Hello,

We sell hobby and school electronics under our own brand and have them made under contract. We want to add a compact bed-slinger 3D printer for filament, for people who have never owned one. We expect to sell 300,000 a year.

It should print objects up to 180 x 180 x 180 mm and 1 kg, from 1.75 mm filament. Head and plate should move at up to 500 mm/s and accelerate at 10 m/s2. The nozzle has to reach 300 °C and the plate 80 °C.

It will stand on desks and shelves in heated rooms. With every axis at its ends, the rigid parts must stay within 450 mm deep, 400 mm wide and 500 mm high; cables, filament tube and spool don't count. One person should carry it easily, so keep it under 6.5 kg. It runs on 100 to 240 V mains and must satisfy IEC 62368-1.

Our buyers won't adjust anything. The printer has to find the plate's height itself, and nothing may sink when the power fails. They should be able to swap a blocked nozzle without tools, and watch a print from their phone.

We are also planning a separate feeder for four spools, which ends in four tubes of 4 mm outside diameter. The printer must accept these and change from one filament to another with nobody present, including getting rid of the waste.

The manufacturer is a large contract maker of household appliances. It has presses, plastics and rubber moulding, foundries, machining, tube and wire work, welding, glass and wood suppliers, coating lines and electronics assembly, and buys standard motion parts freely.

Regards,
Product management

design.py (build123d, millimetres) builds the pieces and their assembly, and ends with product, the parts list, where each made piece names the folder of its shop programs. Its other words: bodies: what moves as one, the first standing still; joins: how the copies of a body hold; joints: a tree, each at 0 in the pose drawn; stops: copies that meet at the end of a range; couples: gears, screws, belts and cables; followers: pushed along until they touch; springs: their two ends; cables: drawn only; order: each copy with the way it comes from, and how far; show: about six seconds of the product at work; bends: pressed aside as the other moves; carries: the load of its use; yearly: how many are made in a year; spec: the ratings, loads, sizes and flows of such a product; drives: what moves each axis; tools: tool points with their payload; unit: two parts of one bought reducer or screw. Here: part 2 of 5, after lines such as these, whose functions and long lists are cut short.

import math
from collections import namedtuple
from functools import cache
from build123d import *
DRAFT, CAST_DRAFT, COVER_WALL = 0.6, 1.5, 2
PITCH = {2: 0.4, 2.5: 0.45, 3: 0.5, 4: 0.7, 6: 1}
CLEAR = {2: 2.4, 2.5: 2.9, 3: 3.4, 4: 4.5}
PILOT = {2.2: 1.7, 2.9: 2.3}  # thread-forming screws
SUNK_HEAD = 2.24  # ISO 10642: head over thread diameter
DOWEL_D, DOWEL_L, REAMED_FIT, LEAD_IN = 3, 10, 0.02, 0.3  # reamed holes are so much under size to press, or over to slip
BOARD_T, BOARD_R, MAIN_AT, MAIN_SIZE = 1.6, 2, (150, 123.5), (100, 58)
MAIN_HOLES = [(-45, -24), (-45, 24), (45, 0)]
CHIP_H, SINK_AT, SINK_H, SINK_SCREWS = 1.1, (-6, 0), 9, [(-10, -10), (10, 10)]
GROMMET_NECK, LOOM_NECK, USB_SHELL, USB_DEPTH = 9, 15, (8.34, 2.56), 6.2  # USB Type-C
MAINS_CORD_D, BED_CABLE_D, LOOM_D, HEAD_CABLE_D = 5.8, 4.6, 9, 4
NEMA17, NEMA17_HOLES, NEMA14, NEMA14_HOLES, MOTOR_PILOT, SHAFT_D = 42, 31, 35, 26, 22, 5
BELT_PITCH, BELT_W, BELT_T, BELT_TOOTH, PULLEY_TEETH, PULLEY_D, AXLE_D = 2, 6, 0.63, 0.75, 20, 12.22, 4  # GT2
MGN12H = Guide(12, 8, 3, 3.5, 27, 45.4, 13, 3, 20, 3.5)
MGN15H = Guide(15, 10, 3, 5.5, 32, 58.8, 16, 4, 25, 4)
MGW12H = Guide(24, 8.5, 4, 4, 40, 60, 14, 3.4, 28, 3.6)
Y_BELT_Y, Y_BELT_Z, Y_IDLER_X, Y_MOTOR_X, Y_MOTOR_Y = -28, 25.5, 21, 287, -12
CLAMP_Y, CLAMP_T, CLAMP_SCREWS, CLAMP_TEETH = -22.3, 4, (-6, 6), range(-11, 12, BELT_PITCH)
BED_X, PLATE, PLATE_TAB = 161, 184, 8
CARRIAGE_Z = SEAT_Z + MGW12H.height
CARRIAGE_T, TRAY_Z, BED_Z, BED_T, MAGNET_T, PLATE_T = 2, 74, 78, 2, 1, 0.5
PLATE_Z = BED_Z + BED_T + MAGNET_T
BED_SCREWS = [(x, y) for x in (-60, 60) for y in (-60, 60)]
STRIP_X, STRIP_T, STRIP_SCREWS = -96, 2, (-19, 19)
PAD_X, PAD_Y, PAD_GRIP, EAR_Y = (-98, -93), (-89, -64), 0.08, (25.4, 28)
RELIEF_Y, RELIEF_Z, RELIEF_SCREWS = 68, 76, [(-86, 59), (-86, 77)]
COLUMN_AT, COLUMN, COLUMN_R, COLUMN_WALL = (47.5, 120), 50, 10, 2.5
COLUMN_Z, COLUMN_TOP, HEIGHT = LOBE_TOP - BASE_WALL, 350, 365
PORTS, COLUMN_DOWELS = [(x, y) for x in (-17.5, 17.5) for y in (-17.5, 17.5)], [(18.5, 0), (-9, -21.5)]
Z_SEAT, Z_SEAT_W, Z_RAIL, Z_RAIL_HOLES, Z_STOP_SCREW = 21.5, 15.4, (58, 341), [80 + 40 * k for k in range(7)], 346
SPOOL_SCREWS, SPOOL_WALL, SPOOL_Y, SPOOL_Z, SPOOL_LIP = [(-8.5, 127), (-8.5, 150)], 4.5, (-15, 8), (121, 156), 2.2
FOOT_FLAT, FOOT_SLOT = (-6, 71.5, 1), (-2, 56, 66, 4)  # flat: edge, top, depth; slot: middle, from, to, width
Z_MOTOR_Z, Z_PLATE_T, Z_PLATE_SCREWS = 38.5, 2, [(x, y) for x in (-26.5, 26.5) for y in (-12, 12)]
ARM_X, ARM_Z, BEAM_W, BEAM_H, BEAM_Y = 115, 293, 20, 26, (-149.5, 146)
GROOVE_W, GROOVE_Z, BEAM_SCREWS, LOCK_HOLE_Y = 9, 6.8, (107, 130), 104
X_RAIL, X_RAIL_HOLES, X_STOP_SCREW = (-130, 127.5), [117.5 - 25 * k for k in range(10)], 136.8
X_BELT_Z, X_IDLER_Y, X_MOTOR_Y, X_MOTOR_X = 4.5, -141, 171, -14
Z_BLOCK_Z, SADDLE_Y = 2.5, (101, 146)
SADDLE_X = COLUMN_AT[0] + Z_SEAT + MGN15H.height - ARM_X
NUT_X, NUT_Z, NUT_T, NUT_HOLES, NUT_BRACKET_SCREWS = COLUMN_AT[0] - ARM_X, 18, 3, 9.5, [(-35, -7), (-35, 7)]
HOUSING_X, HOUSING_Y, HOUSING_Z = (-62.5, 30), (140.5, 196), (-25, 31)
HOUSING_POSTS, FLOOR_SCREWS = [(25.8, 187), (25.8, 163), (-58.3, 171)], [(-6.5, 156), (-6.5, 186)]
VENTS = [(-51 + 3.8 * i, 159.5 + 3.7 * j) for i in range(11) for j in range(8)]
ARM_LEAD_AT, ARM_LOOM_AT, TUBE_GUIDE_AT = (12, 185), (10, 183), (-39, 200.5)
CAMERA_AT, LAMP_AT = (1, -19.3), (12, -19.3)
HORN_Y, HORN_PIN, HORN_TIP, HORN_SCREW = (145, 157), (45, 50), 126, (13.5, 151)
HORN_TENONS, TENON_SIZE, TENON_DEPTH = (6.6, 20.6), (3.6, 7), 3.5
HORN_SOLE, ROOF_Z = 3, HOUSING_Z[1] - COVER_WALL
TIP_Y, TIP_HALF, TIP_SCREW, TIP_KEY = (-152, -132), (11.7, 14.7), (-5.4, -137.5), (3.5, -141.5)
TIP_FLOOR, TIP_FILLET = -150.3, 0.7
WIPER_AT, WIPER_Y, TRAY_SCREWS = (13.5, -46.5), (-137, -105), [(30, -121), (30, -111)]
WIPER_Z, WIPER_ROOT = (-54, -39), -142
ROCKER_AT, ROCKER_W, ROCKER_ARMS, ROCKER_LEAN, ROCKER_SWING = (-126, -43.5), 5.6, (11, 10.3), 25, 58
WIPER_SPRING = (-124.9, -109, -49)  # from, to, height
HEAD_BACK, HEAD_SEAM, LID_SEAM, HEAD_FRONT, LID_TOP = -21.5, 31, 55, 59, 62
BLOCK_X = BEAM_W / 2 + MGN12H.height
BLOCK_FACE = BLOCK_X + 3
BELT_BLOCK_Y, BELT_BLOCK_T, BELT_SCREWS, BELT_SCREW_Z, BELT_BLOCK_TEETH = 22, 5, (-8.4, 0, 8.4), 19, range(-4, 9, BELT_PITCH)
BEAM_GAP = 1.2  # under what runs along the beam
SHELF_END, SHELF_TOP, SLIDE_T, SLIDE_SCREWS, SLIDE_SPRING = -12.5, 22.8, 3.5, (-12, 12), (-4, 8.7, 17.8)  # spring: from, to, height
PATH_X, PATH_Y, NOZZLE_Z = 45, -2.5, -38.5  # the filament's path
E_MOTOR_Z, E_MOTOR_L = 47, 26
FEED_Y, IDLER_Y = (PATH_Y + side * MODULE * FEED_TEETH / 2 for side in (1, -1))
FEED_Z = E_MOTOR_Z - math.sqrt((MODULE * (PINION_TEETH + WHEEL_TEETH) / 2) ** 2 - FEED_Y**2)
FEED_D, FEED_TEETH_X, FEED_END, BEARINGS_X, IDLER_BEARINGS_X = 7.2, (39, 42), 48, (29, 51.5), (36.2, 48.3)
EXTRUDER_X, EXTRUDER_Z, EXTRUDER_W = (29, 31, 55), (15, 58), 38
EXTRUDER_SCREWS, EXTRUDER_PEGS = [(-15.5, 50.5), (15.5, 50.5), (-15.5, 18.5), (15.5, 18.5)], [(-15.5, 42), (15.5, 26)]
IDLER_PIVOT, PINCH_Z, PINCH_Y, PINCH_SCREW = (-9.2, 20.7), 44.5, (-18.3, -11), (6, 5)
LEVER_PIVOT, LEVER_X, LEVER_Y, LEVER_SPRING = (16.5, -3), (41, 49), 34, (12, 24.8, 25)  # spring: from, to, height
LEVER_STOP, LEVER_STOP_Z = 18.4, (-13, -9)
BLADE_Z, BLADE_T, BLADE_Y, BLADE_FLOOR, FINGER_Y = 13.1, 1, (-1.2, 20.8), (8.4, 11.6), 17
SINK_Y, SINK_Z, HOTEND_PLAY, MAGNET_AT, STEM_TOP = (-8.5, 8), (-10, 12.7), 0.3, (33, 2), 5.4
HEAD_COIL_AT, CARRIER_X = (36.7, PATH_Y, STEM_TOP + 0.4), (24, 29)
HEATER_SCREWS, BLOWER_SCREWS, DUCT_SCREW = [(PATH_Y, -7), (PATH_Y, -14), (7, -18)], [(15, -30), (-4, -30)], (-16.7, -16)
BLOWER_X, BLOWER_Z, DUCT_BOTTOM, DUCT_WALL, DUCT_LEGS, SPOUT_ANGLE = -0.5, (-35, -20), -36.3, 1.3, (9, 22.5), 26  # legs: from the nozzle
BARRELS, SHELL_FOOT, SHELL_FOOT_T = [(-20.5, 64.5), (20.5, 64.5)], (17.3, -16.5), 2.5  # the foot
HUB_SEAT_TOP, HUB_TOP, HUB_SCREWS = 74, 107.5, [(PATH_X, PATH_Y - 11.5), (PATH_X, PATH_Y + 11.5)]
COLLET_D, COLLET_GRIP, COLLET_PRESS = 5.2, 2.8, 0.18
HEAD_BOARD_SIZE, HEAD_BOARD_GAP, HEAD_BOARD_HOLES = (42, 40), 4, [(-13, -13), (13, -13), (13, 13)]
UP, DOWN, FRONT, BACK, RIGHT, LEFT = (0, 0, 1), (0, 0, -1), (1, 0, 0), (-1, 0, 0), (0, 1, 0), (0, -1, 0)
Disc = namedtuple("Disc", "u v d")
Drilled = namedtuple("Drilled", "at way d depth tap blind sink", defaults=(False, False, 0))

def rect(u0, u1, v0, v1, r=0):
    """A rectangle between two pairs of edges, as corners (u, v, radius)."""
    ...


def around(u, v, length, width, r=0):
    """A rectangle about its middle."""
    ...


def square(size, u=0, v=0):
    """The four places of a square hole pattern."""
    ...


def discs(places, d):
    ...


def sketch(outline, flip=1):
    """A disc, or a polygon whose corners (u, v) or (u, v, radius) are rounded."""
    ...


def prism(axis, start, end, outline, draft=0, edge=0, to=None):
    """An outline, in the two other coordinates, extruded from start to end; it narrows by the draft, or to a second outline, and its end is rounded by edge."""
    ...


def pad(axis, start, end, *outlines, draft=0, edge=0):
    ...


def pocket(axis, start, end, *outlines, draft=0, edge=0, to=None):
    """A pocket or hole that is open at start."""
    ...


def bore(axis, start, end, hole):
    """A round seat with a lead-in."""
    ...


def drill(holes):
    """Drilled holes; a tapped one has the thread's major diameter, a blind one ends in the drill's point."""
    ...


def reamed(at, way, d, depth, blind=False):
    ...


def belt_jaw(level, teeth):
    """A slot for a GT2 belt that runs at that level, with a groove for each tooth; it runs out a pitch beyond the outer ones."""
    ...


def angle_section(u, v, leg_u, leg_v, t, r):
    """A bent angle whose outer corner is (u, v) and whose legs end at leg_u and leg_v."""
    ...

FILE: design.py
def make_board(size, holes):
    with BuildPart() as board:
        pad("z", 0, BOARD_T, around(0, 0, *size, BOARD_R))
        pocket("z", 0, BOARD_T, *discs(holes, 3.2))
    return board.part


def make_mainboard():
    return make_board(MAIN_SIZE, MAIN_HOLES)


def make_head_board():
    return make_board(HEAD_BOARD_SIZE, HEAD_BOARD_HOLES)


def board_sink_section():
    """Seven fins; the fan's screws form their threads in the outer gaps."""
    points = [(-12.5, 0), (12.5, 0)]
    for a, b in ((12.5, 10.85), (9.15, 7.5), (4.5, 3), (0.75, -0.75), (-3, -4.5), (-7.5, -9.15), (-10.85, -12.5)):
        points += [(a, 2.2), (a, SINK_H), (b, SINK_H), (b, 2.2)]
    return [p for p in points if p not in ((12.5, 2.2), (-12.5, 2.2))]


BOARD_SINK_L = 42


def make_board_sink():
    with BuildPart() as sink:
        pad("x", -BOARD_SINK_L / 2, BOARD_SINK_L / 2, board_sink_section())
    return sink.part


# ---------------------------------------------------------------- bed, about its middle on the floor
CARRIAGE_PLAN = [(69, 54, 4), (69, 69, 6), (50, 69, 4), (16, 42, 10), (-16, 42, 10), (-50, 69, 4), (-69, 69, 6), (-69, 54, 4), (-42, 18, 10), (-42, -18, 10),
                 (-69, -54, 4), (-69, -69, 6), (-50, -69, 4), (-16, -42, 10), (16, -42, 10), (50, -69, 4), (69, -69, 6), (69, -54, 4), (42, -18, 10), (42, 18, 10)]
CARRIAGE_HOLES = discs(square(MGW12H.holes), CLEAR[3]) + [Disc(x, CLAMP_Y, CLEAR[2]) for x in CLAMP_SCREWS]
CARRIAGE_TAPS = [Drilled((x, y, CARRIAGE_Z + CARRIAGE_T), DOWN, 2, CARRIAGE_T, True) for x, y in BED_SCREWS]


def make_bed_carriage():
    with BuildPart() as carriage:
        pad("z", CARRIAGE_Z, CARRIAGE_Z + CARRIAGE_T, CARRIAGE_PLAN)
        pocket("z", CARRIAGE_Z, CARRIAGE_Z + CARRIAGE_T, *CARRIAGE_HOLES)
        drill(CARRIAGE_TAPS)
    return carriage.part


CLAMP_TAPS = [Drilled((x, CLAMP_Y, CARRIAGE_Z), DOWN, 2, 5, True, True) for x in CLAMP_SCREWS]


def belt_clamp_casting():
    """A blade through the base's slot, a jaw with six teeth for each end of the belt, and a finger that the coil senses."""
    near, far, belt = CLAMP_Y + CLAMP_T / 2, CLAMP_Y - CLAMP_T / 2, Y_BELT_Z + PULLEY_D / 2
    with BuildPart() as clamp:
        pad("y", near, far, [(-12.8, belt - 3.8, 1), (12.8, belt - 3.8, 1), (12.8, 38, 2), (9.5, 44, 2), (9.5, CARRIAGE_Z + 0.3), (-9.5, CARRIAGE_Z + 0.3), (-9.5, 44, 2),
                             (-33.3, 44, 1), (-33.3, 38, 1), (-12.8, 38, 2)], draft=CAST_DRAFT)
        pad("y", far, Y_BELT_Y - BELT_W / 2 - 0.7, rect(-12.5, 12.5, belt - 3.5, belt + BELT_T + 3.2, 1), draft=CAST_DRAFT)
        pocket("y", Y_BELT_Y - BELT_W / 2 - 0.7, Y_BELT_Y + BELT_W / 2, belt_jaw(belt, CLAMP_TEETH), draft=0.55)
        pocket("z", CARRIAGE_Z + 1, CARRIAGE_Z, rect(-12, 12, far - 1, near + 1))
    return clamp.part


def make_belt_clamp():
    with BuildPart() as clamp:
        add(belt_clamp_casting())
        drill(CLAMP_TAPS)
    return clamp.part


STRIP_Z = PLATE_Z + PLATE_T - STRIP_T
TRAY_TAPS = [Drilled((STRIP_X, y, STRIP_Z), DOWN, 2, STRIP_Z - TRAY_Z, True) for y in STRIP_SCREWS]


def bed_tray_moulding():
    half, floor = PLATE / 2, TRAY_Z + 1.6
    with BuildPart() as tray:
        pad("z", BED_Z, TRAY_Z, [(-half, half, 2), (-half, 28), (-half - 8.5, 28, 1), (-half - 8.5, -28, 1), (-half, -28), (-half, PAD_Y[1] + 2), (PAD_X[0] - 1.6, PAD_Y[1] + 2, 1),
                                 (PAD_X[0] - 1.6, PAD_Y[0] - 2, 1), (-half, PAD_Y[0] - 2), (-half, -half), (half, -half, 2), (half, half, 2)], draft=1)
        pad("z", BED_Z, STRIP_Z, rect(-half - 8.5, -half - 0.2, -28, 28, 1))
        pad("z", STRIP_Z, PLATE_Z + 1.5, *(rect(-half - 8, -half - 0.2, side * EAR_Y[0], side * EAR_Y[1]) for side in (-1, 1)), draft=10)
        pocket("z", BED_Z, floor, around(0, 0, PLATE - 4, PLATE - 4, 1))
        pocket("z", BED_Z, floor, rect(*PAD_X, *PAD_Y, 1), around(-half, RELIEF_Y, 6, 8))
        pocket("z", STRIP_Z, floor, rect(-half - 10, -half - 1.8, -15.5, 15.5, 1), draft=1)
        pad("z", floor, floor + 1.2, *(around(k, 0, 1.2, PLATE - 3) for k in (-30, 30)), *(around(0, k, PLATE - 3, 1.2) for k in (-30, 30)))  # ribs
        pad("z", floor, BED_Z, *discs(BED_SCREWS, 7.5), *discs(RELIEF_SCREWS, 5))
        pad("z", TRAY_Z, CARRIAGE_Z + CARRIAGE_T, *discs(BED_SCREWS, 7.5), draft=1)
        pad("z", TRAY_Z, TRAY_Z - 1, *discs(RELIEF_SCREWS, 5))
        pocket("z", BED_Z, CARRIAGE_Z + CARRIAGE_T, *discs(BED_SCREWS, CLEAR[2]), *discs(RELIEF_SCREWS, PILOT[2.2]))
    return tray.part


def make_bed_tray():
    with BuildPart() as tray:
        add(bed_tray_moulding())
        drill(TRAY_TAPS)
    return tray.part


BED_PLAN = around(0, 0, PLATE, PLATE, 2)
BED_HOLES = [Drilled((x, y, BED_Z + BED_T), DOWN, CLEAR[2], BED_T, sink=2 * SUNK_HEAD) for x, y in BED_SCREWS]
PLATE_KEY = [(-PLATE / 2 - run, EAR_Y[1] + across, 0.5) for run, across in ((0, 10), (4.5, 7), (4.5, 1.8), (2.5, -0.15), (0, -0.15))]  # two of these straddle the tray's ears
PLATE_PLAN = [(-PLATE / 2, -PLATE / 2, 2), (PLATE / 2, -PLATE / 2, 2), (PLATE / 2, -46, 2), (PLATE / 2 + PLATE_TAB, -38, 2), (PLATE / 2 + PLATE_TAB, PLATE / 2, 2), (-PLATE / 2, PLATE / 2, 2),
              *PLATE_KEY, *((x, -y, r) for x, y, r in PLATE_KEY[::-1])]
PLATE_SLOTS = [around(PLATE / 2 + PLATE_TAB / 2, y, 3, 8, 1) for y in (74, 85)]
STRIP_PLAN = around(STRIP_X, 0, 7, 50, 1)
STRIP_HOLES = [Drilled((STRIP_X, y, STRIP_Z + STRIP_T), DOWN, CLEAR[2], STRIP_T, sink=2 * SUNK_HEAD) for y in STRIP_SCREWS]


def make_bed_plate():
    with BuildPart() as plate:
        pad("z", BED_Z, BED_Z + BED_T, BED_PLAN)
        drill(BED_HOLES)
    return plate.part


def make_magnet_sheet():
    with BuildPart() as sheet:
        pad("z", BED_Z + BED_T, PLATE_Z, BED_PLAN)
        pocket("z", BED_Z + BED_T, PLATE_Z, *discs(BED_SCREWS, 5))  # the bed's screws are reached through it
    return sheet.part


def make_build_plate():
    with BuildPart() as plate:
        pad("z", PLATE_Z, PLATE_Z + PLATE_T, PLATE_PLAN)
        pocket("z", PLATE_Z, PLATE_Z + PLATE_T, *PLATE_SLOTS)
    return plate.part


def make_wipe_strip():
    with BuildPart() as strip:
        pad("z", STRIP_Z, STRIP_Z + STRIP_T, STRIP_PLAN)
        drill(STRIP_HOLES)
    return strip.part


def make_wiper_pad():
    with BuildPart() as wiper:
        pad("z", TRAY_Z + 1.6, PLATE_Z, rect(PAD_X[0] - PAD_GRIP, PAD_X[1] + PAD_GRIP, *PAD_Y, 1), draft=DRAFT)
        pad("z", PLATE_Z, PLATE_Z + 2.5, *(around(sum(PAD_X) / 2, PAD_Y[0] + 1.5 + 2.2 * k, 4.4, 1.1) for k in range(11)), draft=3)
    return wiper.part


def make_bed_relief():
    """Moulded round its cable."""
    face = -PLATE / 2 - 0.1
    with BuildPart() as relief:
        pad("x", face, face - 14, around(RELIEF_Y, RELIEF_Z, 29, 12, 4), draft=2, edge=2)
        pad("x", face - 14, face - 26, Disc(RELIEF_Y, RELIEF_Z, 11), draft=2, edge=0.8)
        pad("x", face, face + 10, rect(RELIEF_Y - 13, RELIEF_Y + 13, TRAY_Z - 3, TRAY_Z + 0.3), draft=DRAFT)
        pocket("x", face, face - 11.5, rect(RELIEF_Y - 12, RELIEF_Y + 12, TRAY_Z + 0.3, RELIEF_Z + 3.8, 1.5), draft=2)
        pocket("x", face - 26, face - 10, Disc(RELIEF_Y, RELIEF_Z, BED_CABLE_D))
        pocket("z", TRAY_Z + 1, TRAY_Z, rect(face, face + 11, RELIEF_Y - 13.5, RELIEF_Y + 13.5))
        pocket("z", TRAY_Z, TRAY_Z - 1, *discs(RELIEF_SCREWS, 5.2))
        pocket("z", TRAY_Z, TRAY_Z - 4, *discs(RELIEF_SCREWS, CLEAR[2]))
    return relief.part


# ---------------------------------------------------------------- column, about its axis on the floor
def column_section(stock=0):
    """Open on the right for the nut's bracket, recessed in front for the rail, a screw port in each corner."""
    half, inner = COLUMN / 2, COLUMN / 2 - COLUMN_WALL
    with BuildSketch() as section:
        RectangleRounded(COLUMN, COLUMN, COLUMN_R)
        add(sketch([(-inner, -5, 0.5), (SPOOL_WALL - half, -5, 0.5), (SPOOL_WALL - half, -13.2, 1.5), (-13.2, -13.2, 3), (-13.2, -18.5, 1.5), (-5.5, -18.5, 1), (-5.5, -inner, 0.5), (13.2, -inner, 1.5), (13.2, -13.2, 4),
                    (inner, -13.2, 1), (inner, -10.2, 1), (Z_SEAT - 2.5, -10.2, 0.5), (Z_SEAT - 6, -4, 1), (Z_SEAT - 6, 4, 1), (Z_SEAT - 2.5, 10.2, 0.5), (inner, 10.2, 1), (inner, 13.2, 1),
                    (13.2, 13.2, 4), (13.2, inner, 1), (11, inner, 0.5), (11, half + 1), (-11, half + 1), (-11, inner, 0.5), (-13.2, inner, 1), (-13.2, 13.2, 4), (-inner, 13.2, 1.5)]), mode=Mode.SUBTRACT)
        add(sketch(rect(Z_SEAT + stock, half + 1, -Z_SEAT_W / 2, Z_SEAT_W / 2)), mode=Mode.SUBTRACT)
        with Locations(*PORTS):
            Circle((4 - PITCH[4]) / 2, mode=Mode.SUBTRACT)
    return section.face()


COLUMN_HOLES = [
    *(Drilled((Z_SEAT, 0, z), BACK, 3, 6, True) for z in Z_RAIL_HOLES + [Z_STOP_SCREW]),
    *(Drilled((-COLUMN / 2, y, z), FRONT, 3, SPOOL_WALL, True) for y, z in SPOOL_SCREWS),
    *(Drilled((x, y, COLUMN_Z), UP, 4, 10, True) for x, y in PORTS)]
COLUMN_DOWEL_HOLES = [reamed((x, y, COLUMN_Z), UP, DOWEL_D + REAMED_FIT, 7, blind=True) for x, y in COLUMN_DOWELS]


def make_column():
    with BuildPart() as column:
        extrude(Pos(0, 0, COLUMN_Z) * column_section(), COLUMN_TOP - COLUMN_Z, dir=UP)
        pocket("x", -COLUMN / 2, FOOT_FLAT[2] - COLUMN / 2, rect(FOOT_FLAT[0], COLUMN, COLUMN_Z - 6, FOOT_FLAT[1], 4))
        y, low, high, width = FOOT_SLOT
        pocket("x", -COLUMN / 2, COLUMN_WALL - COLUMN / 2, around(y, (low + high) / 2, width, high - low + width, width / 2))
        drill(COLUMN_HOLES + COLUMN_DOWEL_HOLES)
    return column.part


def make_column_cap():
    tab_front = Z_SEAT + MGN15H.rail_h
    with BuildPart() as cap:
        pad("z", COLUMN_TOP, HEIGHT, around(0, 0, COLUMN, COLUMN, COLUMN_R), draft=2.5, edge=5)
        pocket("z", COLUMN_TOP, HEIGHT - 2.2, around(0, 0, COLUMN - 4.4, COLUMN - 4.4, COLUMN_R - 2.2), draft=2.5, edge=2.8)
        pad("z", COLUMN_TOP, COLUMN_TOP + 4, rect(COLUMN / 2 - 1.5, tab_front, -7.5, 7.5, 0.6), draft=DRAFT)
        pad("z", HEIGHT - 2.1, COLUMN_TOP, rect(Z_SEAT - 0.2, Z_SEAT + 1.7, -7.7, 7.7), draft=DRAFT)
        pad("z", COLUMN_TOP, Z_RAIL[1] + 0.1, rect(Z_SEAT, tab_front, -7.5, 7.5, 0.6), draft=DRAFT)
        pocket("z", Z_RAIL[1] + 0.1, COLUMN_TOP + 2, *(around(25.7, y, 4.6, 1.9, 0.6) for y in (-5.2, 5.2)), draft=DRAFT)
        pad("z", HEIGHT - 1.5, COLUMN_TOP, *discs(PORTS, 4.4), draft=DRAFT)  # posts and pegs in the ports
        pad("z", COLUMN_TOP, COLUMN_TOP - 6, *discs(PORTS, 3.15), draft=DRAFT)
        pad("z", HEIGHT - 2, COLUMN_TOP, Disc(0, 0, 12.5), draft=DRAFT)  # steadies the lead screw
        pocket("z", COLUMN_TOP, HEIGHT - 2.2, Disc(0, 0, 8.6), draft=DRAFT)
        pocket("x", Z_SEAT + 11, Z_SEAT + 4, Disc(0, Z_STOP_SCREW, 6.4), draft=1)
        pocket("x", Z_SEAT + 4, Z_SEAT - 1, Disc(0, Z_STOP_SCREW, CLEAR[3]))
    return cap.part


def make_spool_bracket():
    """A T-rail: the spool holder, which is packed loose, slides down behind its lips onto the sill."""
    back, (left, right), (low, top) = -COLUMN / 2, SPOOL_Y, SPOOL_Z
    lips, near, far = back - SPOOL_LIP, left + SPOOL_LIP, right - SPOOL_LIP
    with BuildPart() as bracket:
        pad("x", lips, back - 4.5, rect(left, right, low, top, 5), draft=3, edge=0.8)
        pad("x", lips, back, [(left + 0.2, low + 0.2, 4.8), (right - 0.2, low + 0.2, 4.8), (right - 0.2, low + 6), (far, low + 6), (far, top - 1.5, 4), (near, top - 1.5, 4), (near, low + 6), (left + 0.2, low + 6)], draft=DRAFT)
        pocket("x", back, lips, rect(-4, far - 1.6, low + 2, top - 3.5, 2), rect(near + 1.6, -3, 132, 145, 1))
        pocket("x", back - 4.5, back - 2.5, *discs(SPOOL_SCREWS, 6.2))
        pocket("x", back - 2.5, back, *discs(SPOOL_SCREWS, CLEAR[3]))
    return bracket.part


Z_PLATE_PLAN = around(0, 0, 62.6, 44, 3)
Z_PLATE_HOLES = [Disc(0, 0, MOTOR_PILOT + 0.4), *discs(square(NEMA17_HOLES) + Z_PLATE_SCREWS, CLEAR[3])]


def make_z_motor_plate():
    with BuildPart() as plate:
        pad("z", Z_MOTOR_Z, Z_MOTOR_Z + Z_PLATE_T, Z_PLATE_PLAN)
        pocket("z", Z_MOTOR_Z, Z_MOTOR_Z + Z_PLATE_T, *Z_PLATE_HOLES)
    return plate.part


# ---------------------------------------------------------------- arm, about the beam's centre line
BEAM_BACK = -BEAM_W / 2
Z_BLOCK_SCREWS, X_MOTOR_SCREWS = square(MGN15H.holes, COLUMN_AT[1], Z_BLOCK_Z), square(NEMA17_HOLES, X_MOTOR_Y, X_BELT_Z)
SADDLE_HOLES = [
    *(Drilled((BEAM_BACK, y, 0), BACK, 4, 10, True, True) for y in BEAM_SCREWS),
    *(Drilled((x, SADDLE_Y[1], z), LEFT, 3, 7, True, True) for x, z in NUT_BRACKET_SCREWS),
    *(Drilled((x, y, HOUSING_Z[0]), UP, 3, 6.5, True) for x, y in FLOOR_SCREWS),
    Drilled((*HORN_SCREW, ROOF_Z), DOWN, 3, 6, True)]


Z_BLOCK_EDGE, CHEEK_DEPTH = COLUMN_AT[1] - MGN15H.block_w / 2, 12


def tenons(play=0):
    return [around(x, HORN_SCREW[1], TENON_SIZE[0] + 4 * play, TENON_SIZE[1] + play, 0.5) for x in HORN_TENONS]


def z_carriage_casting(stock=0):
    """A saddle on the rail's block, a hollow spacer for the beam, the X motor's wall, and a bar that takes the horn's load. The left cheek and the beam's ledge are milled, and set the arm square."""
    face, (left, right), low, high = SADDLE_X + 3, SADDLE_Y, -28, 32
    with BuildPart() as carriage:
        pad("x", SADDLE_X, face, rect(left, right + 0.3, low, high, 1))
        pad("x", SADDLE_X, SADDLE_X - CHEEK_DEPTH, rect(left, Z_BLOCK_EDGE + 0.5, low, high, 1), rect(136.4, right + 0.4, low, high, 1), draft=CAST_DRAFT)
        pocket("x", SADDLE_X - 12, SADDLE_X, rect(138.9, right - 2.3, 11.5, high - 2.5, 1), rect(138.9, right - 2.3, low + 2.5, -11.5, 1), rect(138.9, right - 2.3, -3, 3, 1), draft=CAST_DRAFT)
        pad("x", face, BEAM_BACK, rect(left + 0.3, right, -17, 10, 1.5), draft=CAST_DRAFT)
        pad("x", face, X_MOTOR_X, rect(right - 4.5, right + 0.5, HOUSING_Z[0] - 0.6, 30.5, 0.5), draft=CAST_DRAFT)
        pad("x", X_MOTOR_X, BEAM_BACK, rect(right - 3.5, 192, HOUSING_Z[0] - 0.2, 26, 2), draft=CAST_DRAFT)
        pad("x", BEAM_BACK, BEAM_BACK + 3, rect(left + 2, 139, -16.3, stock - BEAM_H / 2))
        pad("x", BEAM_BACK, BEAM_BACK + 7.2, *(rect(y - 3.5, y + 3.5, HOUSING_Z[0] - 0.3, HOUSING_Z[0] + 6.5, 0.5) for x, y in FLOOR_SCREWS), draft=CAST_DRAFT)
        pad("x", X_MOTOR_X, 24.5, rect(HORN_SCREW[1] - 6.7, HORN_SCREW[1] + 6.7, 22.9, ROOF_Z + 1.2), draft=CAST_DRAFT)
        pocket("z", ROOF_Z + 2, ROOF_Z, rect(X_MOTOR_X, 25, HORN_SCREW[1] - 7, HORN_SCREW[1] + 7))
        pocket("z", ROOF_Z, ROOF_Z - TENON_DEPTH - 0.2, *tenons(0.05), draft=1)
        pocket("x", BEAM_BACK, face, rect(left + 3, right - 5.5, -12.5, 7.5, 1), draft=CAST_DRAFT)
        pocket("x", BEAM_BACK + 3, face, *(Disc(y, z, 6.9) for y, z in Z_BLOCK_SCREWS if z < 0), draft=CAST_DRAFT)
        pad("x", face, BEAM_BACK, *(Disc(y, 0, 8.6) for y in BEAM_SCREWS), rect(BEAM_SCREWS[1] - 1.3, BEAM_SCREWS[1] + 1.3, 2, 9), draft=CAST_DRAFT)
        pocket("x", BEAM_BACK, BEAM_BACK - 8, *(Disc(y, 0, 2.9) for y in BEAM_SCREWS), draft=CAST_DRAFT)
        pocket("x", SADDLE_X, BEAM_BACK - 15, *(Disc(y, 0, 4.6) for y in BEAM_SCREWS), draft=3)
        pocket("x", face, SADDLE_X, *discs(Z_BLOCK_SCREWS, CLEAR[3]))
        pocket("x", BEAM_BACK, X_MOTOR_X, Disc(X_MOTOR_Y, X_BELT_Z, MOTOR_PILOT + 0.4), *discs(X_MOTOR_SCREWS, CLEAR[3] + 0.2), around(X_MOTOR_Y, HOUSING_Z[0], 12, 14, 2), draft=CAST_DRAFT)
        pocket("y", right + 1, right, rect(SADDLE_X - 13, X_MOTOR_X, low - 1, high + 1))
        pocket("z", HOUSING_Z[0] - 1, HOUSING_Z[0], rect(face, BEAM_BACK + 8, right - 5, 193))
    return carriage.part


def make_z_carriage():
    with BuildPart() as carriage:
        add(z_carriage_casting())
        pocket("x", SADDLE_X - CHEEK_DEPTH, SADDLE_X, rect(Z_BLOCK_EDGE, Z_BLOCK_EDGE + 1, -40, 40))
        drill(SADDLE_HOLES)
    return carriage.part


NUT_TONGUE_W, NUT_TONGUE_END = 20, 105
NUT_LEG = [(NUT_X - NUT_TONGUE_W / 2, -13, 3), (-28, -13, 3), (-28, 13, 3), (NUT_X + NUT_TONGUE_W / 2, 13, 1.5), (NUT_X + NUT_TONGUE_W / 2, NUT_Z - NUT_T), (NUT_X - NUT_TONGUE_W / 2, NUT_Z - NUT_T)]
NUT_TONGUE_HOLES = [Disc(NUT_X, COLUMN_AT[1], 10.5), *(Disc(NUT_X, COLUMN_AT[1] + side * NUT_HOLES, CLEAR[3]) for side in (-1, 1))]
NUT_LEG_HOLES = [Drilled((x, SADDLE_Y[1] + NUT_T, z), LEFT, CLEAR[3], NUT_T, sink=3 * SUNK_HEAD) for x, z in NUT_BRACKET_SCREWS]


def make_nut_bracket():
    outside = SADDLE_Y[1] + NUT_T
    with BuildPart() as bracket:
        pad("y", SADDLE_Y[1], outside, NUT_LEG)
        pad("x", NUT_X - NUT_TONGUE_W / 2, NUT_X + NUT_TONGUE_W / 2, angle_section(outside, NUT_Z + NUT_T, NUT_TONGUE_END, 0, NUT_T, NUT_T))
        pocket("z", NUT_Z, NUT_Z + NUT_T, *NUT_TONGUE_HOLES)
        drill(NUT_LEG_HOLES)
    return bracket.part


BEAM_ROOM, IDLER_NOTCH = (-7, 5.5, -9, GROOVE_Z - 2), X_IDLER_Y + 9

BEAM_HOLES = [
    *(Drilled((BEAM_W / 2, y, 0), BACK, 3, BEAM_W / 2 - BEAM_ROOM[1], True) for y in X_RAIL_HOLES + [X_STOP_SCREW]),
    *(Drilled((BEAM_W / 2, y, 0), BACK, 8, BEAM_W / 2 - BEAM_ROOM[1]) for y in BEAM_SCREWS),
    *(Drilled((BEAM_BACK, y, 0), FRONT, CLEAR[4], BEAM_ROOM[0] - BEAM_BACK) for y in BEAM_SCREWS),
    Drilled((*TIP_SCREW, -BEAM_H / 2), UP, 3, BEAM_ROOM[2] + BEAM_H / 2, True)]
BEAM_AXLE = reamed((BEAM_W / 2, X_IDLER_Y, X_BELT_Z), BACK, AXLE_D - REAMED_FIT, BEAM_W)
LOCK_HOLES = [Drilled((side * (BEAM_W + GROOVE_W) / 4, LOCK_HOLE_Y, BEAM_H / 2), DOWN, 2.5, 4, blind=True) for side in (-1, 1)]  # for the shipping lock


def beam_section():
    """A groove on top for the belt's upper run, and a room for its return."""
    w, h, g = BEAM_W / 2, BEAM_H / 2, GROOVE_W / 2
    with BuildSketch() as section:
        add(sketch([(-w, -h, 0.8), (w, -h, 0.8), (w, h, 0.8), (g, h, 0.5), (g, GROOVE_Z, 0.4), (-g, GROOVE_Z, 0.4), (-g, h, 0.5), (-w, h, 0.8)]))
        add(sketch(rect(*BEAM_ROOM, 0.5)), mode=Mode.SUBTRACT)
    return section.face()


def make_beam():
    with BuildPart() as beam:
        extrude(Plane.XZ.offset(-BEAM_Y[0]) * beam_section(), BEAM_Y[1] - BEAM_Y[0], dir=RIGHT)
        pocket("z", BEAM_H / 2, BEAM_ROOM[3] - 0.5, rect(-GROOVE_W / 2, GROOVE_W / 2, BEAM_Y[0] - 4, IDLER_NOTCH, 2))
        drill(BEAM_HOLES + LOCK_HOLES + [BEAM_AXLE])
    return beam.part


def make_x_stop():
    with BuildPart() as stop:
        pad("x", BEAM_W / 2, BEAM_W / 2 + MGN12H.rail_h, rect(X_RAIL[1] + 0.1, 141.5, -6, 6, 0.6), draft=1)
        pocket("x", BEAM_W / 2, BEAM_W / 2 + 6, rect(X_RAIL[1] + 1.8, 132, -4.2, 4.2), draft=1)
        pocket("x", BEAM_W / 2 + MGN12H.rail_h, BEAM_W / 2 + 3.5, Disc(X_STOP_SCREW, 0, 6.3), draft=1)
        pocket("x", BEAM_W / 2 + 3.5, BEAM_W / 2, Disc(X_STOP_SCREW, 0, CLEAR[3]))
    return stop.part


def housing_plan(inset=0):
    (back, front), (left, right), step_x, step_y = HOUSING_X, HOUSING_Y, BEAM_BACK + 0.5, SADDLE_Y[1] + 1
    return [(back + inset, step_y + inset, 4 - inset), (step_x + inset, step_y + inset, 1 + inset), (step_x + inset, left + inset, 4 - inset),
            (front - inset, left + inset, 7 - inset), (front - inset, right - inset, 4 - inset), (back + inset, right - inset, 4 - inset)]


TUBE_GUIDE_Z, HOUSING_LUG = (6, 20), (185, 191)
BEAM_OPENING, SADDLE_OPENING = (18.9, BEAM_H / 2 + 0.4), (151, 26.6)  # in the housing's left wall: front edge and top; right edge and top


def make_motor_housing():
    (low, top), back = HOUSING_Z, HOUSING_X[0]
    with BuildPart() as housing:
        pad("z", low, top, housing_plan(), draft=DRAFT, edge=2.6)
        add(prism("z", *TUBE_GUIDE_Z, Disc(*TUBE_GUIDE_AT, 11), draft=1) & prism("y", HOUSING_Y[1] - 2, 208, around(TUBE_GUIDE_AT[0], TUBE_GUIDE_Z[0] + 10, 14, 20), draft=2))
        add(prism("x", back + 1.2, back - 4.5, rect(*HOUSING_LUG, 6, 22), draft=2) & prism("y", 180, 200, [(back + 1.2, 4), (back - 5, 4), (back + 1.2, 22)]))
        pocket("z", low, top - COVER_WALL, housing_plan(COVER_WALL), draft=DRAFT, edge=COVER_WALL / 2)
        pocket("z", low, BEAM_OPENING[1], rect(BEAM_BACK - 3, BEAM_OPENING[0], 138, 150), draft=DRAFT)
        pocket("z", low, SADDLE_OPENING[1], rect(HOUSING_X[0] - 1, BEAM_BACK + 0.9, 138, SADDLE_OPENING[0]), draft=DRAFT)
        pocket("z", low, ROOF_Z, rect(X_MOTOR_X - 1, BEAM_BACK + 5.5, 143.5, 151.5), draft=DRAFT)
        pad("z", top - 1, low, *discs(HOUSING_POSTS, 5.6), draft=0.55)
        pocket("z", low, low + 7, *discs(HOUSING_POSTS, PILOT[2.2]), draft=DRAFT)
        pocket("z", top, top - COVER_WALL, *discs(VENTS, 1.6), *tenons(0.15), Disc(*HORN_SCREW, CLEAR[3]), around(*ARM_LEAD_AT, 14, 8, 4))
        pocket("z", TUBE_GUIDE_Z[1], TUBE_GUIDE_Z[1] - COLLET_GRIP, Disc(*TUBE_GUIDE_AT, COLLET_D - COLLET_PRESS))
        pocket("z", TUBE_GUIDE_Z[1], TUBE_GUIDE_Z[0], Disc(*TUBE_GUIDE_AT, 4.7), draft=DRAFT)
    return housing.part


def make_housing_floor():
    # with the wall under the beam that carries camera and lamp
    low, wall = HOUSING_Z[0], (HOUSING_Y[0] + 0.2, HOUSING_Y[0] + 2.4)
    with BuildPart() as floor:
        pad("z", low, low - COVER_WALL, housing_plan())
        pad("z", low, -BEAM_H / 2 - 0.3, rect(-5.5, 18.4, *wall), draft=DRAFT)
        pocket("z", low, low - COVER_WALL, *discs(HOUSING_POSTS, CLEAR[2]), *discs(FLOOR_SCREWS, CLEAR[3]), Disc(*ARM_LOOM_AT, LOOM_NECK + 0.2))
        pocket("y", wall[0] - 1, wall[1] + 1, Disc(*CAMERA_AT, 7), Disc(*LAMP_AT, 5))
    return floor.part


def horn_hollow():
    """The pocket in the strut's back."""
    top = HOUSING_Z[1]
    with BuildPart() as hollow:
        pad("x", 0, 42, rect(HORN_Y[0] + 1.5, HORN_Y[1] - 1.5, top + HORN_SOLE - 0.1, top + 22.4), draft=DRAFT)
        add(prism("y", *HORN_Y, [(0, top), (20, top), (37, top + 16.5), (37, top + 25), (0, top + 25)]), mode=Mode.INTERSECT)
    return hollow.part


def make_horn():
    """The stop that the cutter's lever runs against; two tenons in the carriage's bar keep it from turning."""
    top, (x, z) = HOUSING_Z[1], HORN_PIN
    with BuildPart() as horn:
        pad("y", HORN_Y[1], HORN_Y[0], [(4.5, top - 0.3), (22.7, top - 0.3), (37.5, z - 5.2, 2), (x + 5.2, z - 5.2, 5), (x + 5.2, z + 5.2, 5), (28.5, z + 5.2, 3)], draft=DRAFT)
        pad("y", HORN_Y[0], HORN_TIP, Disc(x, z, 9.8), draft=DRAFT, edge=3.8)
        add(horn_hollow(), mode=Mode.SUBTRACT)
        pocket("y", HORN_Y[1], HORN_TIP + 3, Disc(x, z, 5.6), draft=DRAFT, edge=2)
        pocket("z", top - 1, top, rect(2, 25, HORN_Y[0] - 1, HORN_Y[1] + 1))
        pad("z", top, ROOF_Z - TENON_DEPTH, *tenons(0.07), draft=1, edge=0.3)
        pocket("z", top, top + HORN_SOLE + 1, Disc(*HORN_SCREW, CLEAR[3]))
    return horn.part


def make_arm_relief():
    """Moulded round its cable."""
    with BuildPart() as relief:
        pad("z", 0, 2.5, around(0, 0, 22, 13, 6.5), edge=1)
        pad("z", 2.5, 8, Disc(0, 0, 8.5), draft=3)
        pad("z", 0, -COVER_WALL, around(0, 0, 14, 8, 4))
        pad("z", -COVER_WALL, -4, around(0, 0, 15, 9, 4.5), draft=25)  # a bead under the roof
        pocket("z", 8, -4, Disc(0, 0, HEAD_CABLE_D))
    return relief.part


def make_tip_cap():
    w, h = TIP_HALF
    with BuildPart() as cap:
        pad("y", TIP_Y[1], TIP_Y[0], rect(-w, w, -h - 0.3, h, 3), draft=DRAFT, edge=2.2)
        pocket("y", TIP_Y[1], TIP_FLOOR, rect(-10.3, 10.3, -13.18, 13.3, TIP_FILLET + 0.2), draft=0.55, edge=TIP_FILLET)
        pad("y", TIP_FLOOR, BEAM_Y[0], *(around(side * 8, 0, 1, 6, 0.4) for side in (-1, 1)), draft=3)  # two ribs keep the beam's end off the fillet
        pocket("z", -h - 1, -h, rect(-w, w, TIP_Y[0] - 1, TIP_Y[1] + 1))
        pocket("z", -h, -12, Disc(*TIP_SCREW, CLEAR[3]), around(*TIP_KEY, 4.2, 13.2))  # the slot keys the wiper
    return cap.part


WIPER_GUIDE, NECK_UNDER, CHANNEL_W, CHANNEL_END = (26, 11), -18.5, ROCKER_W + 0.6, -130.2


def on_rocker(across, along, *radius):
    """A place (y, z) on the rocker at rest, from sizes across and along its arms."""
    lean = math.radians(ROCKER_LEAN)
    return ROCKER_AT[0] + across * math.cos(lean) + along * math.sin(lean), ROCKER_AT[1] - across * math.sin(lean) + along * math.cos(lean), *radius


ROCKER_TOE = on_rocker(0, -ROCKER_ARMS[1])
WIPER_TRAVEL = ROCKER_AT[0] + ROCKER_ARMS[1] * math.sin(math.radians(ROCKER_SWING - ROCKER_LEAN)) - ROCKER_TOE[0]


def make_wiper_bracket():
    (x, z), top, end, (_, wall, spring_z) = WIPER_AT, -TIP_HALF[1], WIPER_Y[1] - 2, WIPER_SPRING
    left, right = x - CHANNEL_W / 2, x + CHANNEL_W / 2
    with BuildPart() as bracket:
        pad("y", WIPER_ROOT, TIP_Y[0] + 0.6, [(-9.5, top + 0.3), (-9.5, -21), (6, WIPER_Z[1] - 1), (22, WIPER_Z[1] - 1), (7, -21), (7, top + 0.3)], draft=DRAFT)
        pad("y", WIPER_ROOT, TIP_Y[0], rect(-1.5, 32, *WIPER_Z, 7.5), draft=DRAFT)
        pad("y", WIPER_ROOT, TIP_Y[1] - 1, rect(-9.5, 7, NECK_UNDER - 0.3, top + 0.3), draft=DRAFT)
        pad("y", WIPER_ROOT, end, around(x, z, *WIPER_GUIDE, WIPER_GUIDE[1] / 2), draft=0.55)  # guides the slider and houses the rocker
        pocket("y", WIPER_ROOT, TIP_Y[0] + 2.6, [(-7.4, -19.4), (4.9, -19.4), (4.9, -21.5), (19.6, -40.2), (8.2, -40.2), (-7.4, -21.5)], around(x + 15.2, z, 2.6, 7, 1.2), draft=1)
        pocket("y", end, TIP_Y[0] + 2, *(around(x + side * 8.1, z, 6.2, 7.2, 3) for side in (-1, 1)), draft=0.55)
        pocket("z", WIPER_Z[1], spring_z, rect(left, right, CHANNEL_END, wall), draft=0.55)
        pocket("z", WIPER_Z[0], spring_z, rect(left, right, ROCKER_AT[0], wall), draft=0.55)
        pocket("z", WIPER_Z[0], ROCKER_AT[1] - 1, rect(left, right, CHANNEL_END - 2.5, ROCKER_AT[0] + 1), rect(left, right, TIP_Y[0] + 2.2, CHANNEL_END - 4.5), draft=0.55)
        pad("y", wall + 0.5, wall - 5, Disc(x, spring_z, 4.1), edge=0.8)
        pocket("x", x + WIPER_GUIDE[0] / 2, x - 10, Disc(*ROCKER_AT, 1.9))
        pocket("z", top + 1, top, rect(-11, 8, TIP_Y[0], TIP_Y[1]))
        pad("z", top, top + 1.3, around(*TIP_KEY, 4, 13))
        pocket("z", top, NECK_UNDER - 1, Disc(*TIP_SCREW, CLEAR[3]))
    return bracket.part


def make_wiper_rocker():
    # the blower pushes its knob out, so that its toe runs the slider in under the nozzle; the spring flicks both back
    (up, down), (y, z), x, (face, _, spring_z) = ROCKER_ARMS, ROCKER_AT, WIPER_AT[0], WIPER_SPRING
    arms = [on_rocker(*corner) for corner in ((2.6, 0, 8), (0.95, up), (-0.95, up), (-2.6, 0, 8), (-0.9, -down), (0.9, -down))]
    seat_face = [(y, z), (face, z), (face, spring_z - 2.6, 0.5), (y - 3.6, spring_z - 2.6)]
    with BuildPart() as rocker:
        pad("x", x - ROCKER_W / 2, x + ROCKER_W / 2, arms, Disc(*on_rocker(0, up), 3.6), Disc(*ROCKER_TOE, 2.8), seat_face)
        pad("x", x - 1.45, x + 1.45, around(face, spring_z, 3.6, 2.9, 0.6))
        pocket("x", x + ROCKER_W / 2, x - ROCKER_W / 2, Disc(y, z, 2.25))
    return rocker.part


WIPER_X, WIPER_FRONT, WIPER_WALL, WIPER_WALL_TOP, WIPE_DEPTH = (-3, 33), 57, WIPER_Y[1] - 1, WIPER_Z[1] - 1.2, 0.3


def make_wiper_slider():
    """The tray catches the purge, and the sleeve on its end wall flicks it off on the way back."""
    (x, z), (near, far) = WIPER_AT, WIPER_Y
    with BuildPart() as slider:
        pad("z", *WIPER_Z, rect(*WIPER_X, near, far, 1.5), draft=0.55, edge=1)
        pad("z", WIPER_Z[0], WIPER_WALL_TOP, rect(WIPER_X[1] - 2, WIPER_FRONT - TRAY_R, WIPER_WALL - 0.9, WIPER_WALL + 0.9), draft=DRAFT)
        pocket("y", near, far - 2, around(x, z, WIPER_GUIDE[0] + 0.5, WIPER_GUIDE[1] + 0.5, WIPER_GUIDE[1] / 2 + 0.25), draft=0.55)
        pocket("z", WIPER_Z[1], WIPER_Z[1] - 2.5, rect(x - CHANNEL_W / 2, x + CHANNEL_W / 2, near - 1, ROCKER_AT[0] + 5.5, 0.5))  # for the rocker
        pocket("z", WIPER_Z[0], WIPER_Z[0] + 2.5, around(x, ROCKER_TOE[0], CHANNEL_W, 3.2))
        pocket("z", WIPER_Z[0], WIPER_Z[1] - 2, *discs(TRAY_SCREWS, PILOT[2.2]), *(rect(28.5, 31.3, a, b, 0.8) for a, b in ((near + 2, -123.8), (-118.2, -113.8), (-108.6, far - 1.7))), draft=DRAFT)
        pocket("x", WIPER_X[1], x + 10, Disc(*ROCKER_AT, 2.6))  # its pin goes in here
    return slider.part


TRAY_T, TRAY_R, TRAY_BACK, TRAY_Y, TRAY_TOP = 0.8, 2, 26.5, (-127, -105), -40


def make_wiper_sleeve():
    """It keeps the melt off the slider's wall, and its lip sweeps the nozzle's tip."""
    y, low, top, lip = WIPER_WALL, WIPER_Z[0], WIPER_WALL_TOP, NOZZLE_Z + WIPE_DEPTH
    side = [(0.75, top), (0.75, low), (1.85, low), (1.85, top + 1, 0.6), (0.6, top + 1), (0.4, lip)]
    with BuildPart() as sleeve:
        pad("x", WIPER_X[1] + 0.2, WIPER_FRONT - TRAY_R, [(y + way * across, *rest) for way in (1, -1) for across, *rest in side[::way]])
    return sleeve.part


def make_wiper_tray():
    with BuildPart() as tray:
        pad("y", *TRAY_Y, angle_section(WIPER_FRONT + TRAY_T, WIPER_Z[0] - TRAY_T, TRAY_BACK, TRAY_TOP, TRAY_T, TRAY_R))
        pocket("z", WIPER_Z[0], WIPER_Z[0] - TRAY_T, *discs(TRAY_SCREWS, CLEAR[2]))
    return tray.part


# ---------------------------------------------------------------- toolhead
E_MOTOR_SCREWS, X_BLOCK_SCREWS = square(NEMA14_HOLES, 0, E_MOTOR_Z), square(MGN12H.holes)
LEVER_POST_END = LEVER_X[1] + 0.2
HEAD_BLOCK_HOLES = [
    *(Drilled((EXTRUDER_X[0], y, z), BACK, 2.5, EXTRUDER_X[0] - BLOCK_X, True) for y, z in EXTRUDER_SCREWS[:2]),
    *(Drilled((EXTRUDER_X[0], y, z), BACK, 2.5, 6.5, True, True) for y, z in EXTRUDER_SCREWS[2:]),
    *(Drilled((CARRIER_X[1], y, z), BACK, 2.5, CARRIER_X[1] - CARRIER_X[0], True) for y, z in HEATER_SCREWS),
    *(Drilled((HEAD_SEAM, y, z), BACK, 2.5, HEAD_SEAM - BLOCK_X, True) for y, z in BARRELS + [SHELL_FOOT]),
    Drilled((BLOCK_FACE, *DUCT_SCREW), BACK, 2.5, BLOCK_FACE - BLOCK_X, True),
    Drilled((LEVER_POST_END, *LEVER_PIVOT), BACK, 2.5, 6.5, True, True),
    *(Drilled((x, -BELT_BLOCK_Y, BELT_SCREW_Z), RIGHT, 2.5, 5.8, True, True) for x in BELT_SCREWS),
    *(Drilled((SHELF_END, y, BELT_SCREW_Z), FRONT, 2.5, 5, True, True) for y in SLIDE_SCREWS)]
HEAD_BLOCK_SEATS = [  # the motor's pilot and the extruder's pegs set the gears' centres
    reamed((BLOCK_X, 0, E_MOTOR_Z), FRONT, MOTOR_PILOT + REAMED_FIT, BLOCK_FACE - BLOCK_X),
    *(reamed((EXTRUDER_X[0], y, z), BACK, DOWEL_D + REAMED_FIT, EXTRUDER_X[0] - BLOCK_X) for y, z in EXTRUDER_PEGS)]
CARRIER_WINDOW = [(-11, -22.5), (14, -22.5, 1), (14, -13.5, 1), (2, -13.5), (2, -2.6), (3, -1.6), (3, 7.5, 1), (-8, 7.5, 1), (-8, -1.6), (-7, -2.6), (-7, -13.5), (-12, -13.5, 1), (-12, -19.6), (-11, -19.6)]
CARRIER_PLAN = [(-13, -19.5), (-6.5, -19.5), (-5.5, -21), (10, -21), (11, -19.5), (15, -19.5), (15, -15), (PATH_Y + 3, -15, 1), (PATH_Y + 3, MAGNET_AT[1]), (PATH_Y - 3, MAGNET_AT[1]), (PATH_Y - 3, -15, 1), (-13, -15)]


def head_block_casting():
    """A plate on the rail's block, with a shelf over the beam for the left belt block and the tensioner. The hotend's carrier hangs in a window
    on two short bars: a touch on the nozzle twists them, and lifts the sink's stem toward the coil, whose ledge stays still."""
    shelf, notch, (back, face), ledge = BELT_BLOCK_Y + 0.5, SLIDE_SPRING[2] + 2.5, CARRIER_X, HEAD_COIL_AT[2] + 1.9
    with BuildPart() as block:
        pad("x", BLOCK_X, BLOCK_FACE, [(-10.3, DUCT_BOTTOM, 1), (20, DUCT_BOTTOM, 2), (20, 59, 2), (23.5, 61, 1), (23.5, 67.5, 3), (8, 67.5, 1), (6, 64.5, 1), (-6, 64.5, 1), (-8, 67.5, 1), (-23.5, 67.5, 3),
                                       (-23.5, 61, 1), (-20, 59, 2), (-20, -19.5, 2), (-10.3, -19.5)])
        pocket("x", BLOCK_FACE, BLOCK_X, CARRIER_WINDOW, draft=CAST_DRAFT)
        pad("x", back, face, CARRIER_PLAN, draft=CAST_DRAFT)
        pad("x", back, MAGNET_AT[0], Disc(PATH_Y, MAGNET_AT[1], 8), draft=CAST_DRAFT)
        pad("x", BLOCK_FACE, HEAD_COIL_AT[0] + 3.8, rect(PATH_Y - 3.8, PATH_Y + 3.8, ledge, ledge + 3.6), draft=DRAFT)
        pad("x", BLOCK_X, SHELF_END, [(-shelf, 15), (-8.8, 15), (-8.8, notch), (8.5, notch), (8.5, 15), (15.3, 15), (15.3, SHELF_TOP), (-shelf, SHELF_TOP)], draft=DRAFT)
        pad("x", BLOCK_X, BLOCK_X - 4.5, rect(14, 19.5, 15, SHELF_TOP), draft=DRAFT)
        pad("x", BLOCK_FACE, EXTRUDER_X[0], *discs(EXTRUDER_SCREWS + EXTRUDER_PEGS, 5.8), draft=3)
        pad("x", BLOCK_FACE, HEAD_SEAM, *discs(BARRELS, 5.8), Disc(*SHELL_FOOT, 5.3), draft=CAST_DRAFT)
        pad("x", BLOCK_FACE, LEVER_X[0] - 0.2, Disc(*LEVER_PIVOT, 6.8), draft=CAST_DRAFT)
        pad("x", LEVER_X[0] - 0.2, LEVER_POST_END, Disc(*LEVER_PIVOT, 5), draft=DRAFT)
        pad("x", BLOCK_FACE, PATH_X + 1, rect(LEVER_STOP - 3.4, LEVER_STOP + 0.22, *LEVER_STOP_Z, 0.8), draft=DRAFT)
        pocket("x", MAGNET_AT[0], MAGNET_AT[0] - 2, Disc(PATH_Y, MAGNET_AT[1], 5.1))
        pocket("x", BLOCK_FACE, BLOCK_X, Disc(0, E_MOTOR_Z, MOTOR_PILOT - 1), *discs(E_MOTOR_SCREWS + X_BLOCK_SCREWS, CLEAR[3]), *discs(BLOWER_SCREWS, CLEAR[2.5]))
        pocket("y", -BELT_BLOCK_Y - 1, -BELT_BLOCK_Y, rect(-13, BLOCK_X, 14, 24))
    return block.part


def make_head_block():
    with BuildPart() as block:
        add(head_block_casting())
        drill(HEAD_BLOCK_HOLES + HEAD_BLOCK_SEATS)
    return block.part


def make_belt_block():
    """It lies on y = 0; its jaw holds seven of the belt's teeth, and the beam's groove keeps the belt in it."""
    belt, places = X_BELT_Z + PULLEY_D / 2, [(x, BELT_SCREW_Z) for x in BELT_SCREWS]
    with BuildPart() as block:
        pad("y", 0, -BELT_BLOCK_T, [(-12.3, 15.2, 3.6), (-4.2, 15.2, 0.8), (-4.2, GROOVE_Z + BEAM_GAP), (4.2, GROOVE_Z + BEAM_GAP), (4.2, 15.2, 0.8), (12.3, 15.2, 3.6), (12.3, 22.8, 3.6), (-12.3, 22.8, 3.6)], draft=DRAFT)
        pad("y", 0, 9.5, rect(-4.2, 4.2, GROOVE_Z + BEAM_GAP, 14.5), draft=DRAFT)
        pocket("x", GROOVE_W / 2, -BELT_W / 2, belt_jaw(belt, BELT_BLOCK_TEETH), draft=0.55)
        pocket("y", -BELT_BLOCK_T, 0, *discs(places, CLEAR[2.5]))
        pocket("y", -BELT_BLOCK_T, 1.5 - BELT_BLOCK_T, *discs(places, 2.5 * SUNK_HEAD), draft=45)
    return block.part


SLIDE_FLANGE = 5
SLIDE_TAPS = [Drilled((x, BELT_BLOCK_Y, BELT_SCREW_Z), LEFT, 2.5, SLIDE_FLANGE + 0.2, True) for x in BELT_SCREWS[::2]]


def x_tensioner_casting():
    # it carries the right belt block; a spring draws it in with 18 N, and two screws in slots lock it
    (spring_y, _, spring_z), low, top, outer = SLIDE_SPRING, BEAM_H / 2 + BEAM_GAP, SHELF_TOP - 0.1, BELT_BLOCK_Y + 0.4
    with BuildPart() as slide:
        pad("x", SHELF_END, SHELF_END - SLIDE_T, rect(-17.5, outer, low, top, 1), draft=CAST_DRAFT)
        pad("x", SHELF_END, -SHELF_END, rect(BELT_BLOCK_Y - SLIDE_FLANGE - 0.1, outer, 15, top, 1), draft=DRAFT)
        pad("x", SHELF_END, 4, rect(spring_y - 3, spring_y + 3, low, spring_z + 2.4, 0.5), draft=DRAFT)
        pocket("x", SHELF_END - SLIDE_T, SHELF_END, *(around(y, BELT_SCREW_Z, 6, CLEAR[2.5], CLEAR[2.5] / 2) for y in SLIDE_SCREWS))
        pocket("z", top, spring_z - 2.4, rect(-2.5, 2.5, spring_y - 0.08, spring_y + 4), draft=DRAFT)
        pocket("y", outer + 1, BELT_BLOCK_Y, rect(SHELF_END - SLIDE_T - 1, 1 - SHELF_END, low - 1, top + 1))
    return slide.part


def make_x_tensioner():
    with BuildPart() as slide:
        add(x_tensioner_casting())
        drill(SLIDE_TAPS)
    return slide.part


FEED_AT, EXTRUDER_PLAN = (FEED_Y, FEED_Z), rect(-EXTRUDER_W / 2, EXTRUDER_W / 2, *EXTRUDER_Z, 3.5)
IDLER_BEARING = (6, 2.5)  # MR63
IDLER_ARM_X = (IDLER_BEARINGS_X[0], IDLER_BEARINGS_X[1] + IDLER_BEARING[1])


def make_extruder_back():
    # two pegs place it on the head's block, and four lips place the body on it
    (back, seam, _), inner, (low, top) = EXTRUDER_X, EXTRUDER_W / 2 - COVER_WALL - 0.04, (EXTRUDER_Z[0] + COVER_WALL + 0.04, EXTRUDER_Z[1] - COVER_WALL - 0.04)
    with BuildPart() as plate:
        pad("x", back, seam, EXTRUDER_PLAN)
        pad("x", back, back - 2.8, *discs(EXTRUDER_PEGS, DOWEL_D - 0.04), edge=0.4)
        pad("x", seam, seam + 1.2, *(rect(side * (inner - 1.5), side * inner, 24, 45) for side in (-1, 1)), rect(-3, 9, low, low + 1.5), rect(-9, 3, top - 1.5, top), edge=0.5)
        pad("x", seam, BEARINGS_X[0] + 3, Disc(*FEED_AT, 10.5))
        pad("x", back, back - 1.1, Disc(*FEED_AT, 10.5))
        pad("x", seam, IDLER_ARM_X[0] - 0.2, Disc(*IDLER_PIVOT, 6), draft=DRAFT)
        bore("x", BEARINGS_X[0] + 3, BEARINGS_X[0], Disc(*FEED_AT, 6.96))
        pocket("x", BEARINGS_X[0], back - 1.1, Disc(*FEED_AT, 5.6))
        bore("x", IDLER_ARM_X[0] - 0.2, back + 1, Disc(*IDLER_PIVOT, 2.97))
        pocket("x", seam, back, Disc(0, E_MOTOR_Z, 8), *discs(EXTRUDER_SCREWS, CLEAR[2.5]))
    return plate.part


PINCH_BOSS_Y, EXTRUDER_SEAT_X, GUIDE_HALF, GUIDE_GAP, LINER_Z, EXTRUDER_UNDER = -23.5, 53.5, 3.1, 5.3, 38.5, SINK_Z[1] + HOTEND_PLAY
PINCH_TAP = Drilled((PATH_X, PINCH_BOSS_Y, PINCH_Z), RIGHT, PINCH_SCREW[0], COVER_WALL + 0.3 - EXTRUDER_W / 2 - PINCH_BOSS_Y, True)


def extruder_body_moulding():
    # filament guides, spring seats and the blade's groove
    _, seam, front = EXTRUDER_X
    (low, top), half, floor = EXTRUDER_Z, EXTRUDER_W / 2, front - COVER_WALL
    with BuildPart() as body:
        pad("x", seam, front, rect(-half, half, low, top + 0.3, 3.5), draft=DRAFT)
        pocket("x", seam, floor, rect(COVER_WALL - half, half - COVER_WALL, low + COVER_WALL, top - COVER_WALL, 1.5), draft=DRAFT)
        pad("x", floor + 0.5, seam, *discs(EXTRUDER_SCREWS, 5.8), draft=DRAFT)
        pad("x", floor + 0.5, PATH_X - 3, rect(PATH_Y - GUIDE_HALF, PATH_Y + GUIDE_HALF, FEED_Z + GUIDE_GAP, top - 1), rect(PATH_Y - 2.8, PATH_Y + 2.8, low + 1, FEED_Z - GUIDE_GAP),
            rect(LEVER_SPRING[0] - 1.6, half - 1, LEVER_SPRING[2] - 3.6, LEVER_SPRING[2] + 3.6), *(rect(y - 2.3, y + 2.3, top - 6.5, top - 1) for x, y in HUB_SCREWS[1:]), draft=DRAFT)
        pad("x", floor + 0.5, PATH_X - 3, rect(HUB_SCREWS[0][1] - 2.3, HUB_SCREWS[0][1] + 2.3, top - 6.5, top - 1), draft=DRAFT)
        pad("x", floor + 0.5, BEARINGS_X[1], Disc(*FEED_AT, 10))
        pad("x", floor + 0.5, IDLER_ARM_X[1] + 0.2, Disc(*IDLER_PIVOT, 5.6))
        pad("x", front, front + 0.5, Disc(*FEED_AT, 10))
        pad("x", seam, PATH_X + 6.5, rect(-10, 12, EXTRUDER_UNDER - 0.3, low + 1), draft=DRAFT)
        pad("y", 0.5 - half, PINCH_BOSS_Y, Disc(PATH_X, PINCH_Z, 10), draft=1)
        bore("x", BEARINGS_X[1], BEARINGS_X[1] + 3, Disc(*FEED_AT, 6.96))
        pocket("x", BEARINGS_X[1], front + 0.5, Disc(*FEED_AT, 5.6))
        bore("x", IDLER_ARM_X[1] + 0.2, front - 0.8, Disc(*IDLER_PIVOT, 3.1))
        pocket("x", seam, EXTRUDER_SEAT_X, *discs(EXTRUDER_SCREWS, CLEAR[2.5] + 0.3), draft=0.55)
        pocket("x", front, PATH_X + 3.8, around(14.5, LEVER_SPRING[2], 4.4, 3.8, 1), around(PATH_Y, 47, 2.4, 14, 1), around(PATH_Y, 21, 2.4, 8, 1), draft=1)
        pocket("x", front, EXTRUDER_SEAT_X, *discs(EXTRUDER_SCREWS, 4.9))
        pocket("z", top + 1, top, rect(seam - 1, front + 1, -half, half))
        pocket("z", top, LINER_Z, Disc(PATH_X, PATH_Y, 4.45), draft=0.55)
        pocket("z", top, FEED_Z - GUIDE_GAP + 0.3, Disc(PATH_X, PATH_Y, 3.5))
        pocket("z", FEED_Z - GUIDE_GAP + 0.3, FEED_Z - 8, Disc(PATH_X, PATH_Y, 3.5), draft=13)
        pocket("z", top, top - 5.5, *discs(HUB_SCREWS, PILOT[2.2]))
        pocket("z", top, top - COVER_WALL - 0.3, rect(34, 40.5, 7, 14, 1), draft=1)
        pocket("z", EXTRUDER_UNDER - 1, EXTRUDER_UNDER, rect(seam - 1, PATH_X + 7, -11, 13))
        add(prism("y", -11, 13, [(PATH_X + 4.8, EXTRUDER_UNDER), (PATH_X + 6.6, EXTRUDER_UNDER), (PATH_X + 6.6, EXTRUDER_UNDER + 1.1)]), mode=Mode.SUBTRACT)  # leads the hotend in
        pad("z", EXTRUDER_UNDER, EXTRUDER_UNDER - 1.4, rect(PATH_X - 4.8, PATH_X + 4.8, *BLADE_FLOOR))  # it keeps the blade while the hotend is out
        pocket("z", EXTRUDER_UNDER, FEED_Z - 8, Disc(PATH_X, PATH_Y, 2.1))
        pocket("z", EXTRUDER_UNDER, BLADE_Z + BLADE_T + 0.15, rect(PATH_X - 3.2, PATH_X + 3.2, -5, BLADE_FLOOR[0]))
        pocket("y", 13, BLADE_FLOOR[0], rect(PATH_X - 3.2, PATH_X + 3.2, EXTRUDER_UNDER, BLADE_Z + BLADE_T + 0.15))
        pocket("y", PINCH_BOSS_Y, 3 - half, Disc(PATH_X, PINCH_Z, 4.8), draft=DRAFT)
        pocket("y", half, LEVER_SPRING[0], Disc(PATH_X, LEVER_SPRING[2], 4.6), draft=DRAFT)
    return body.part
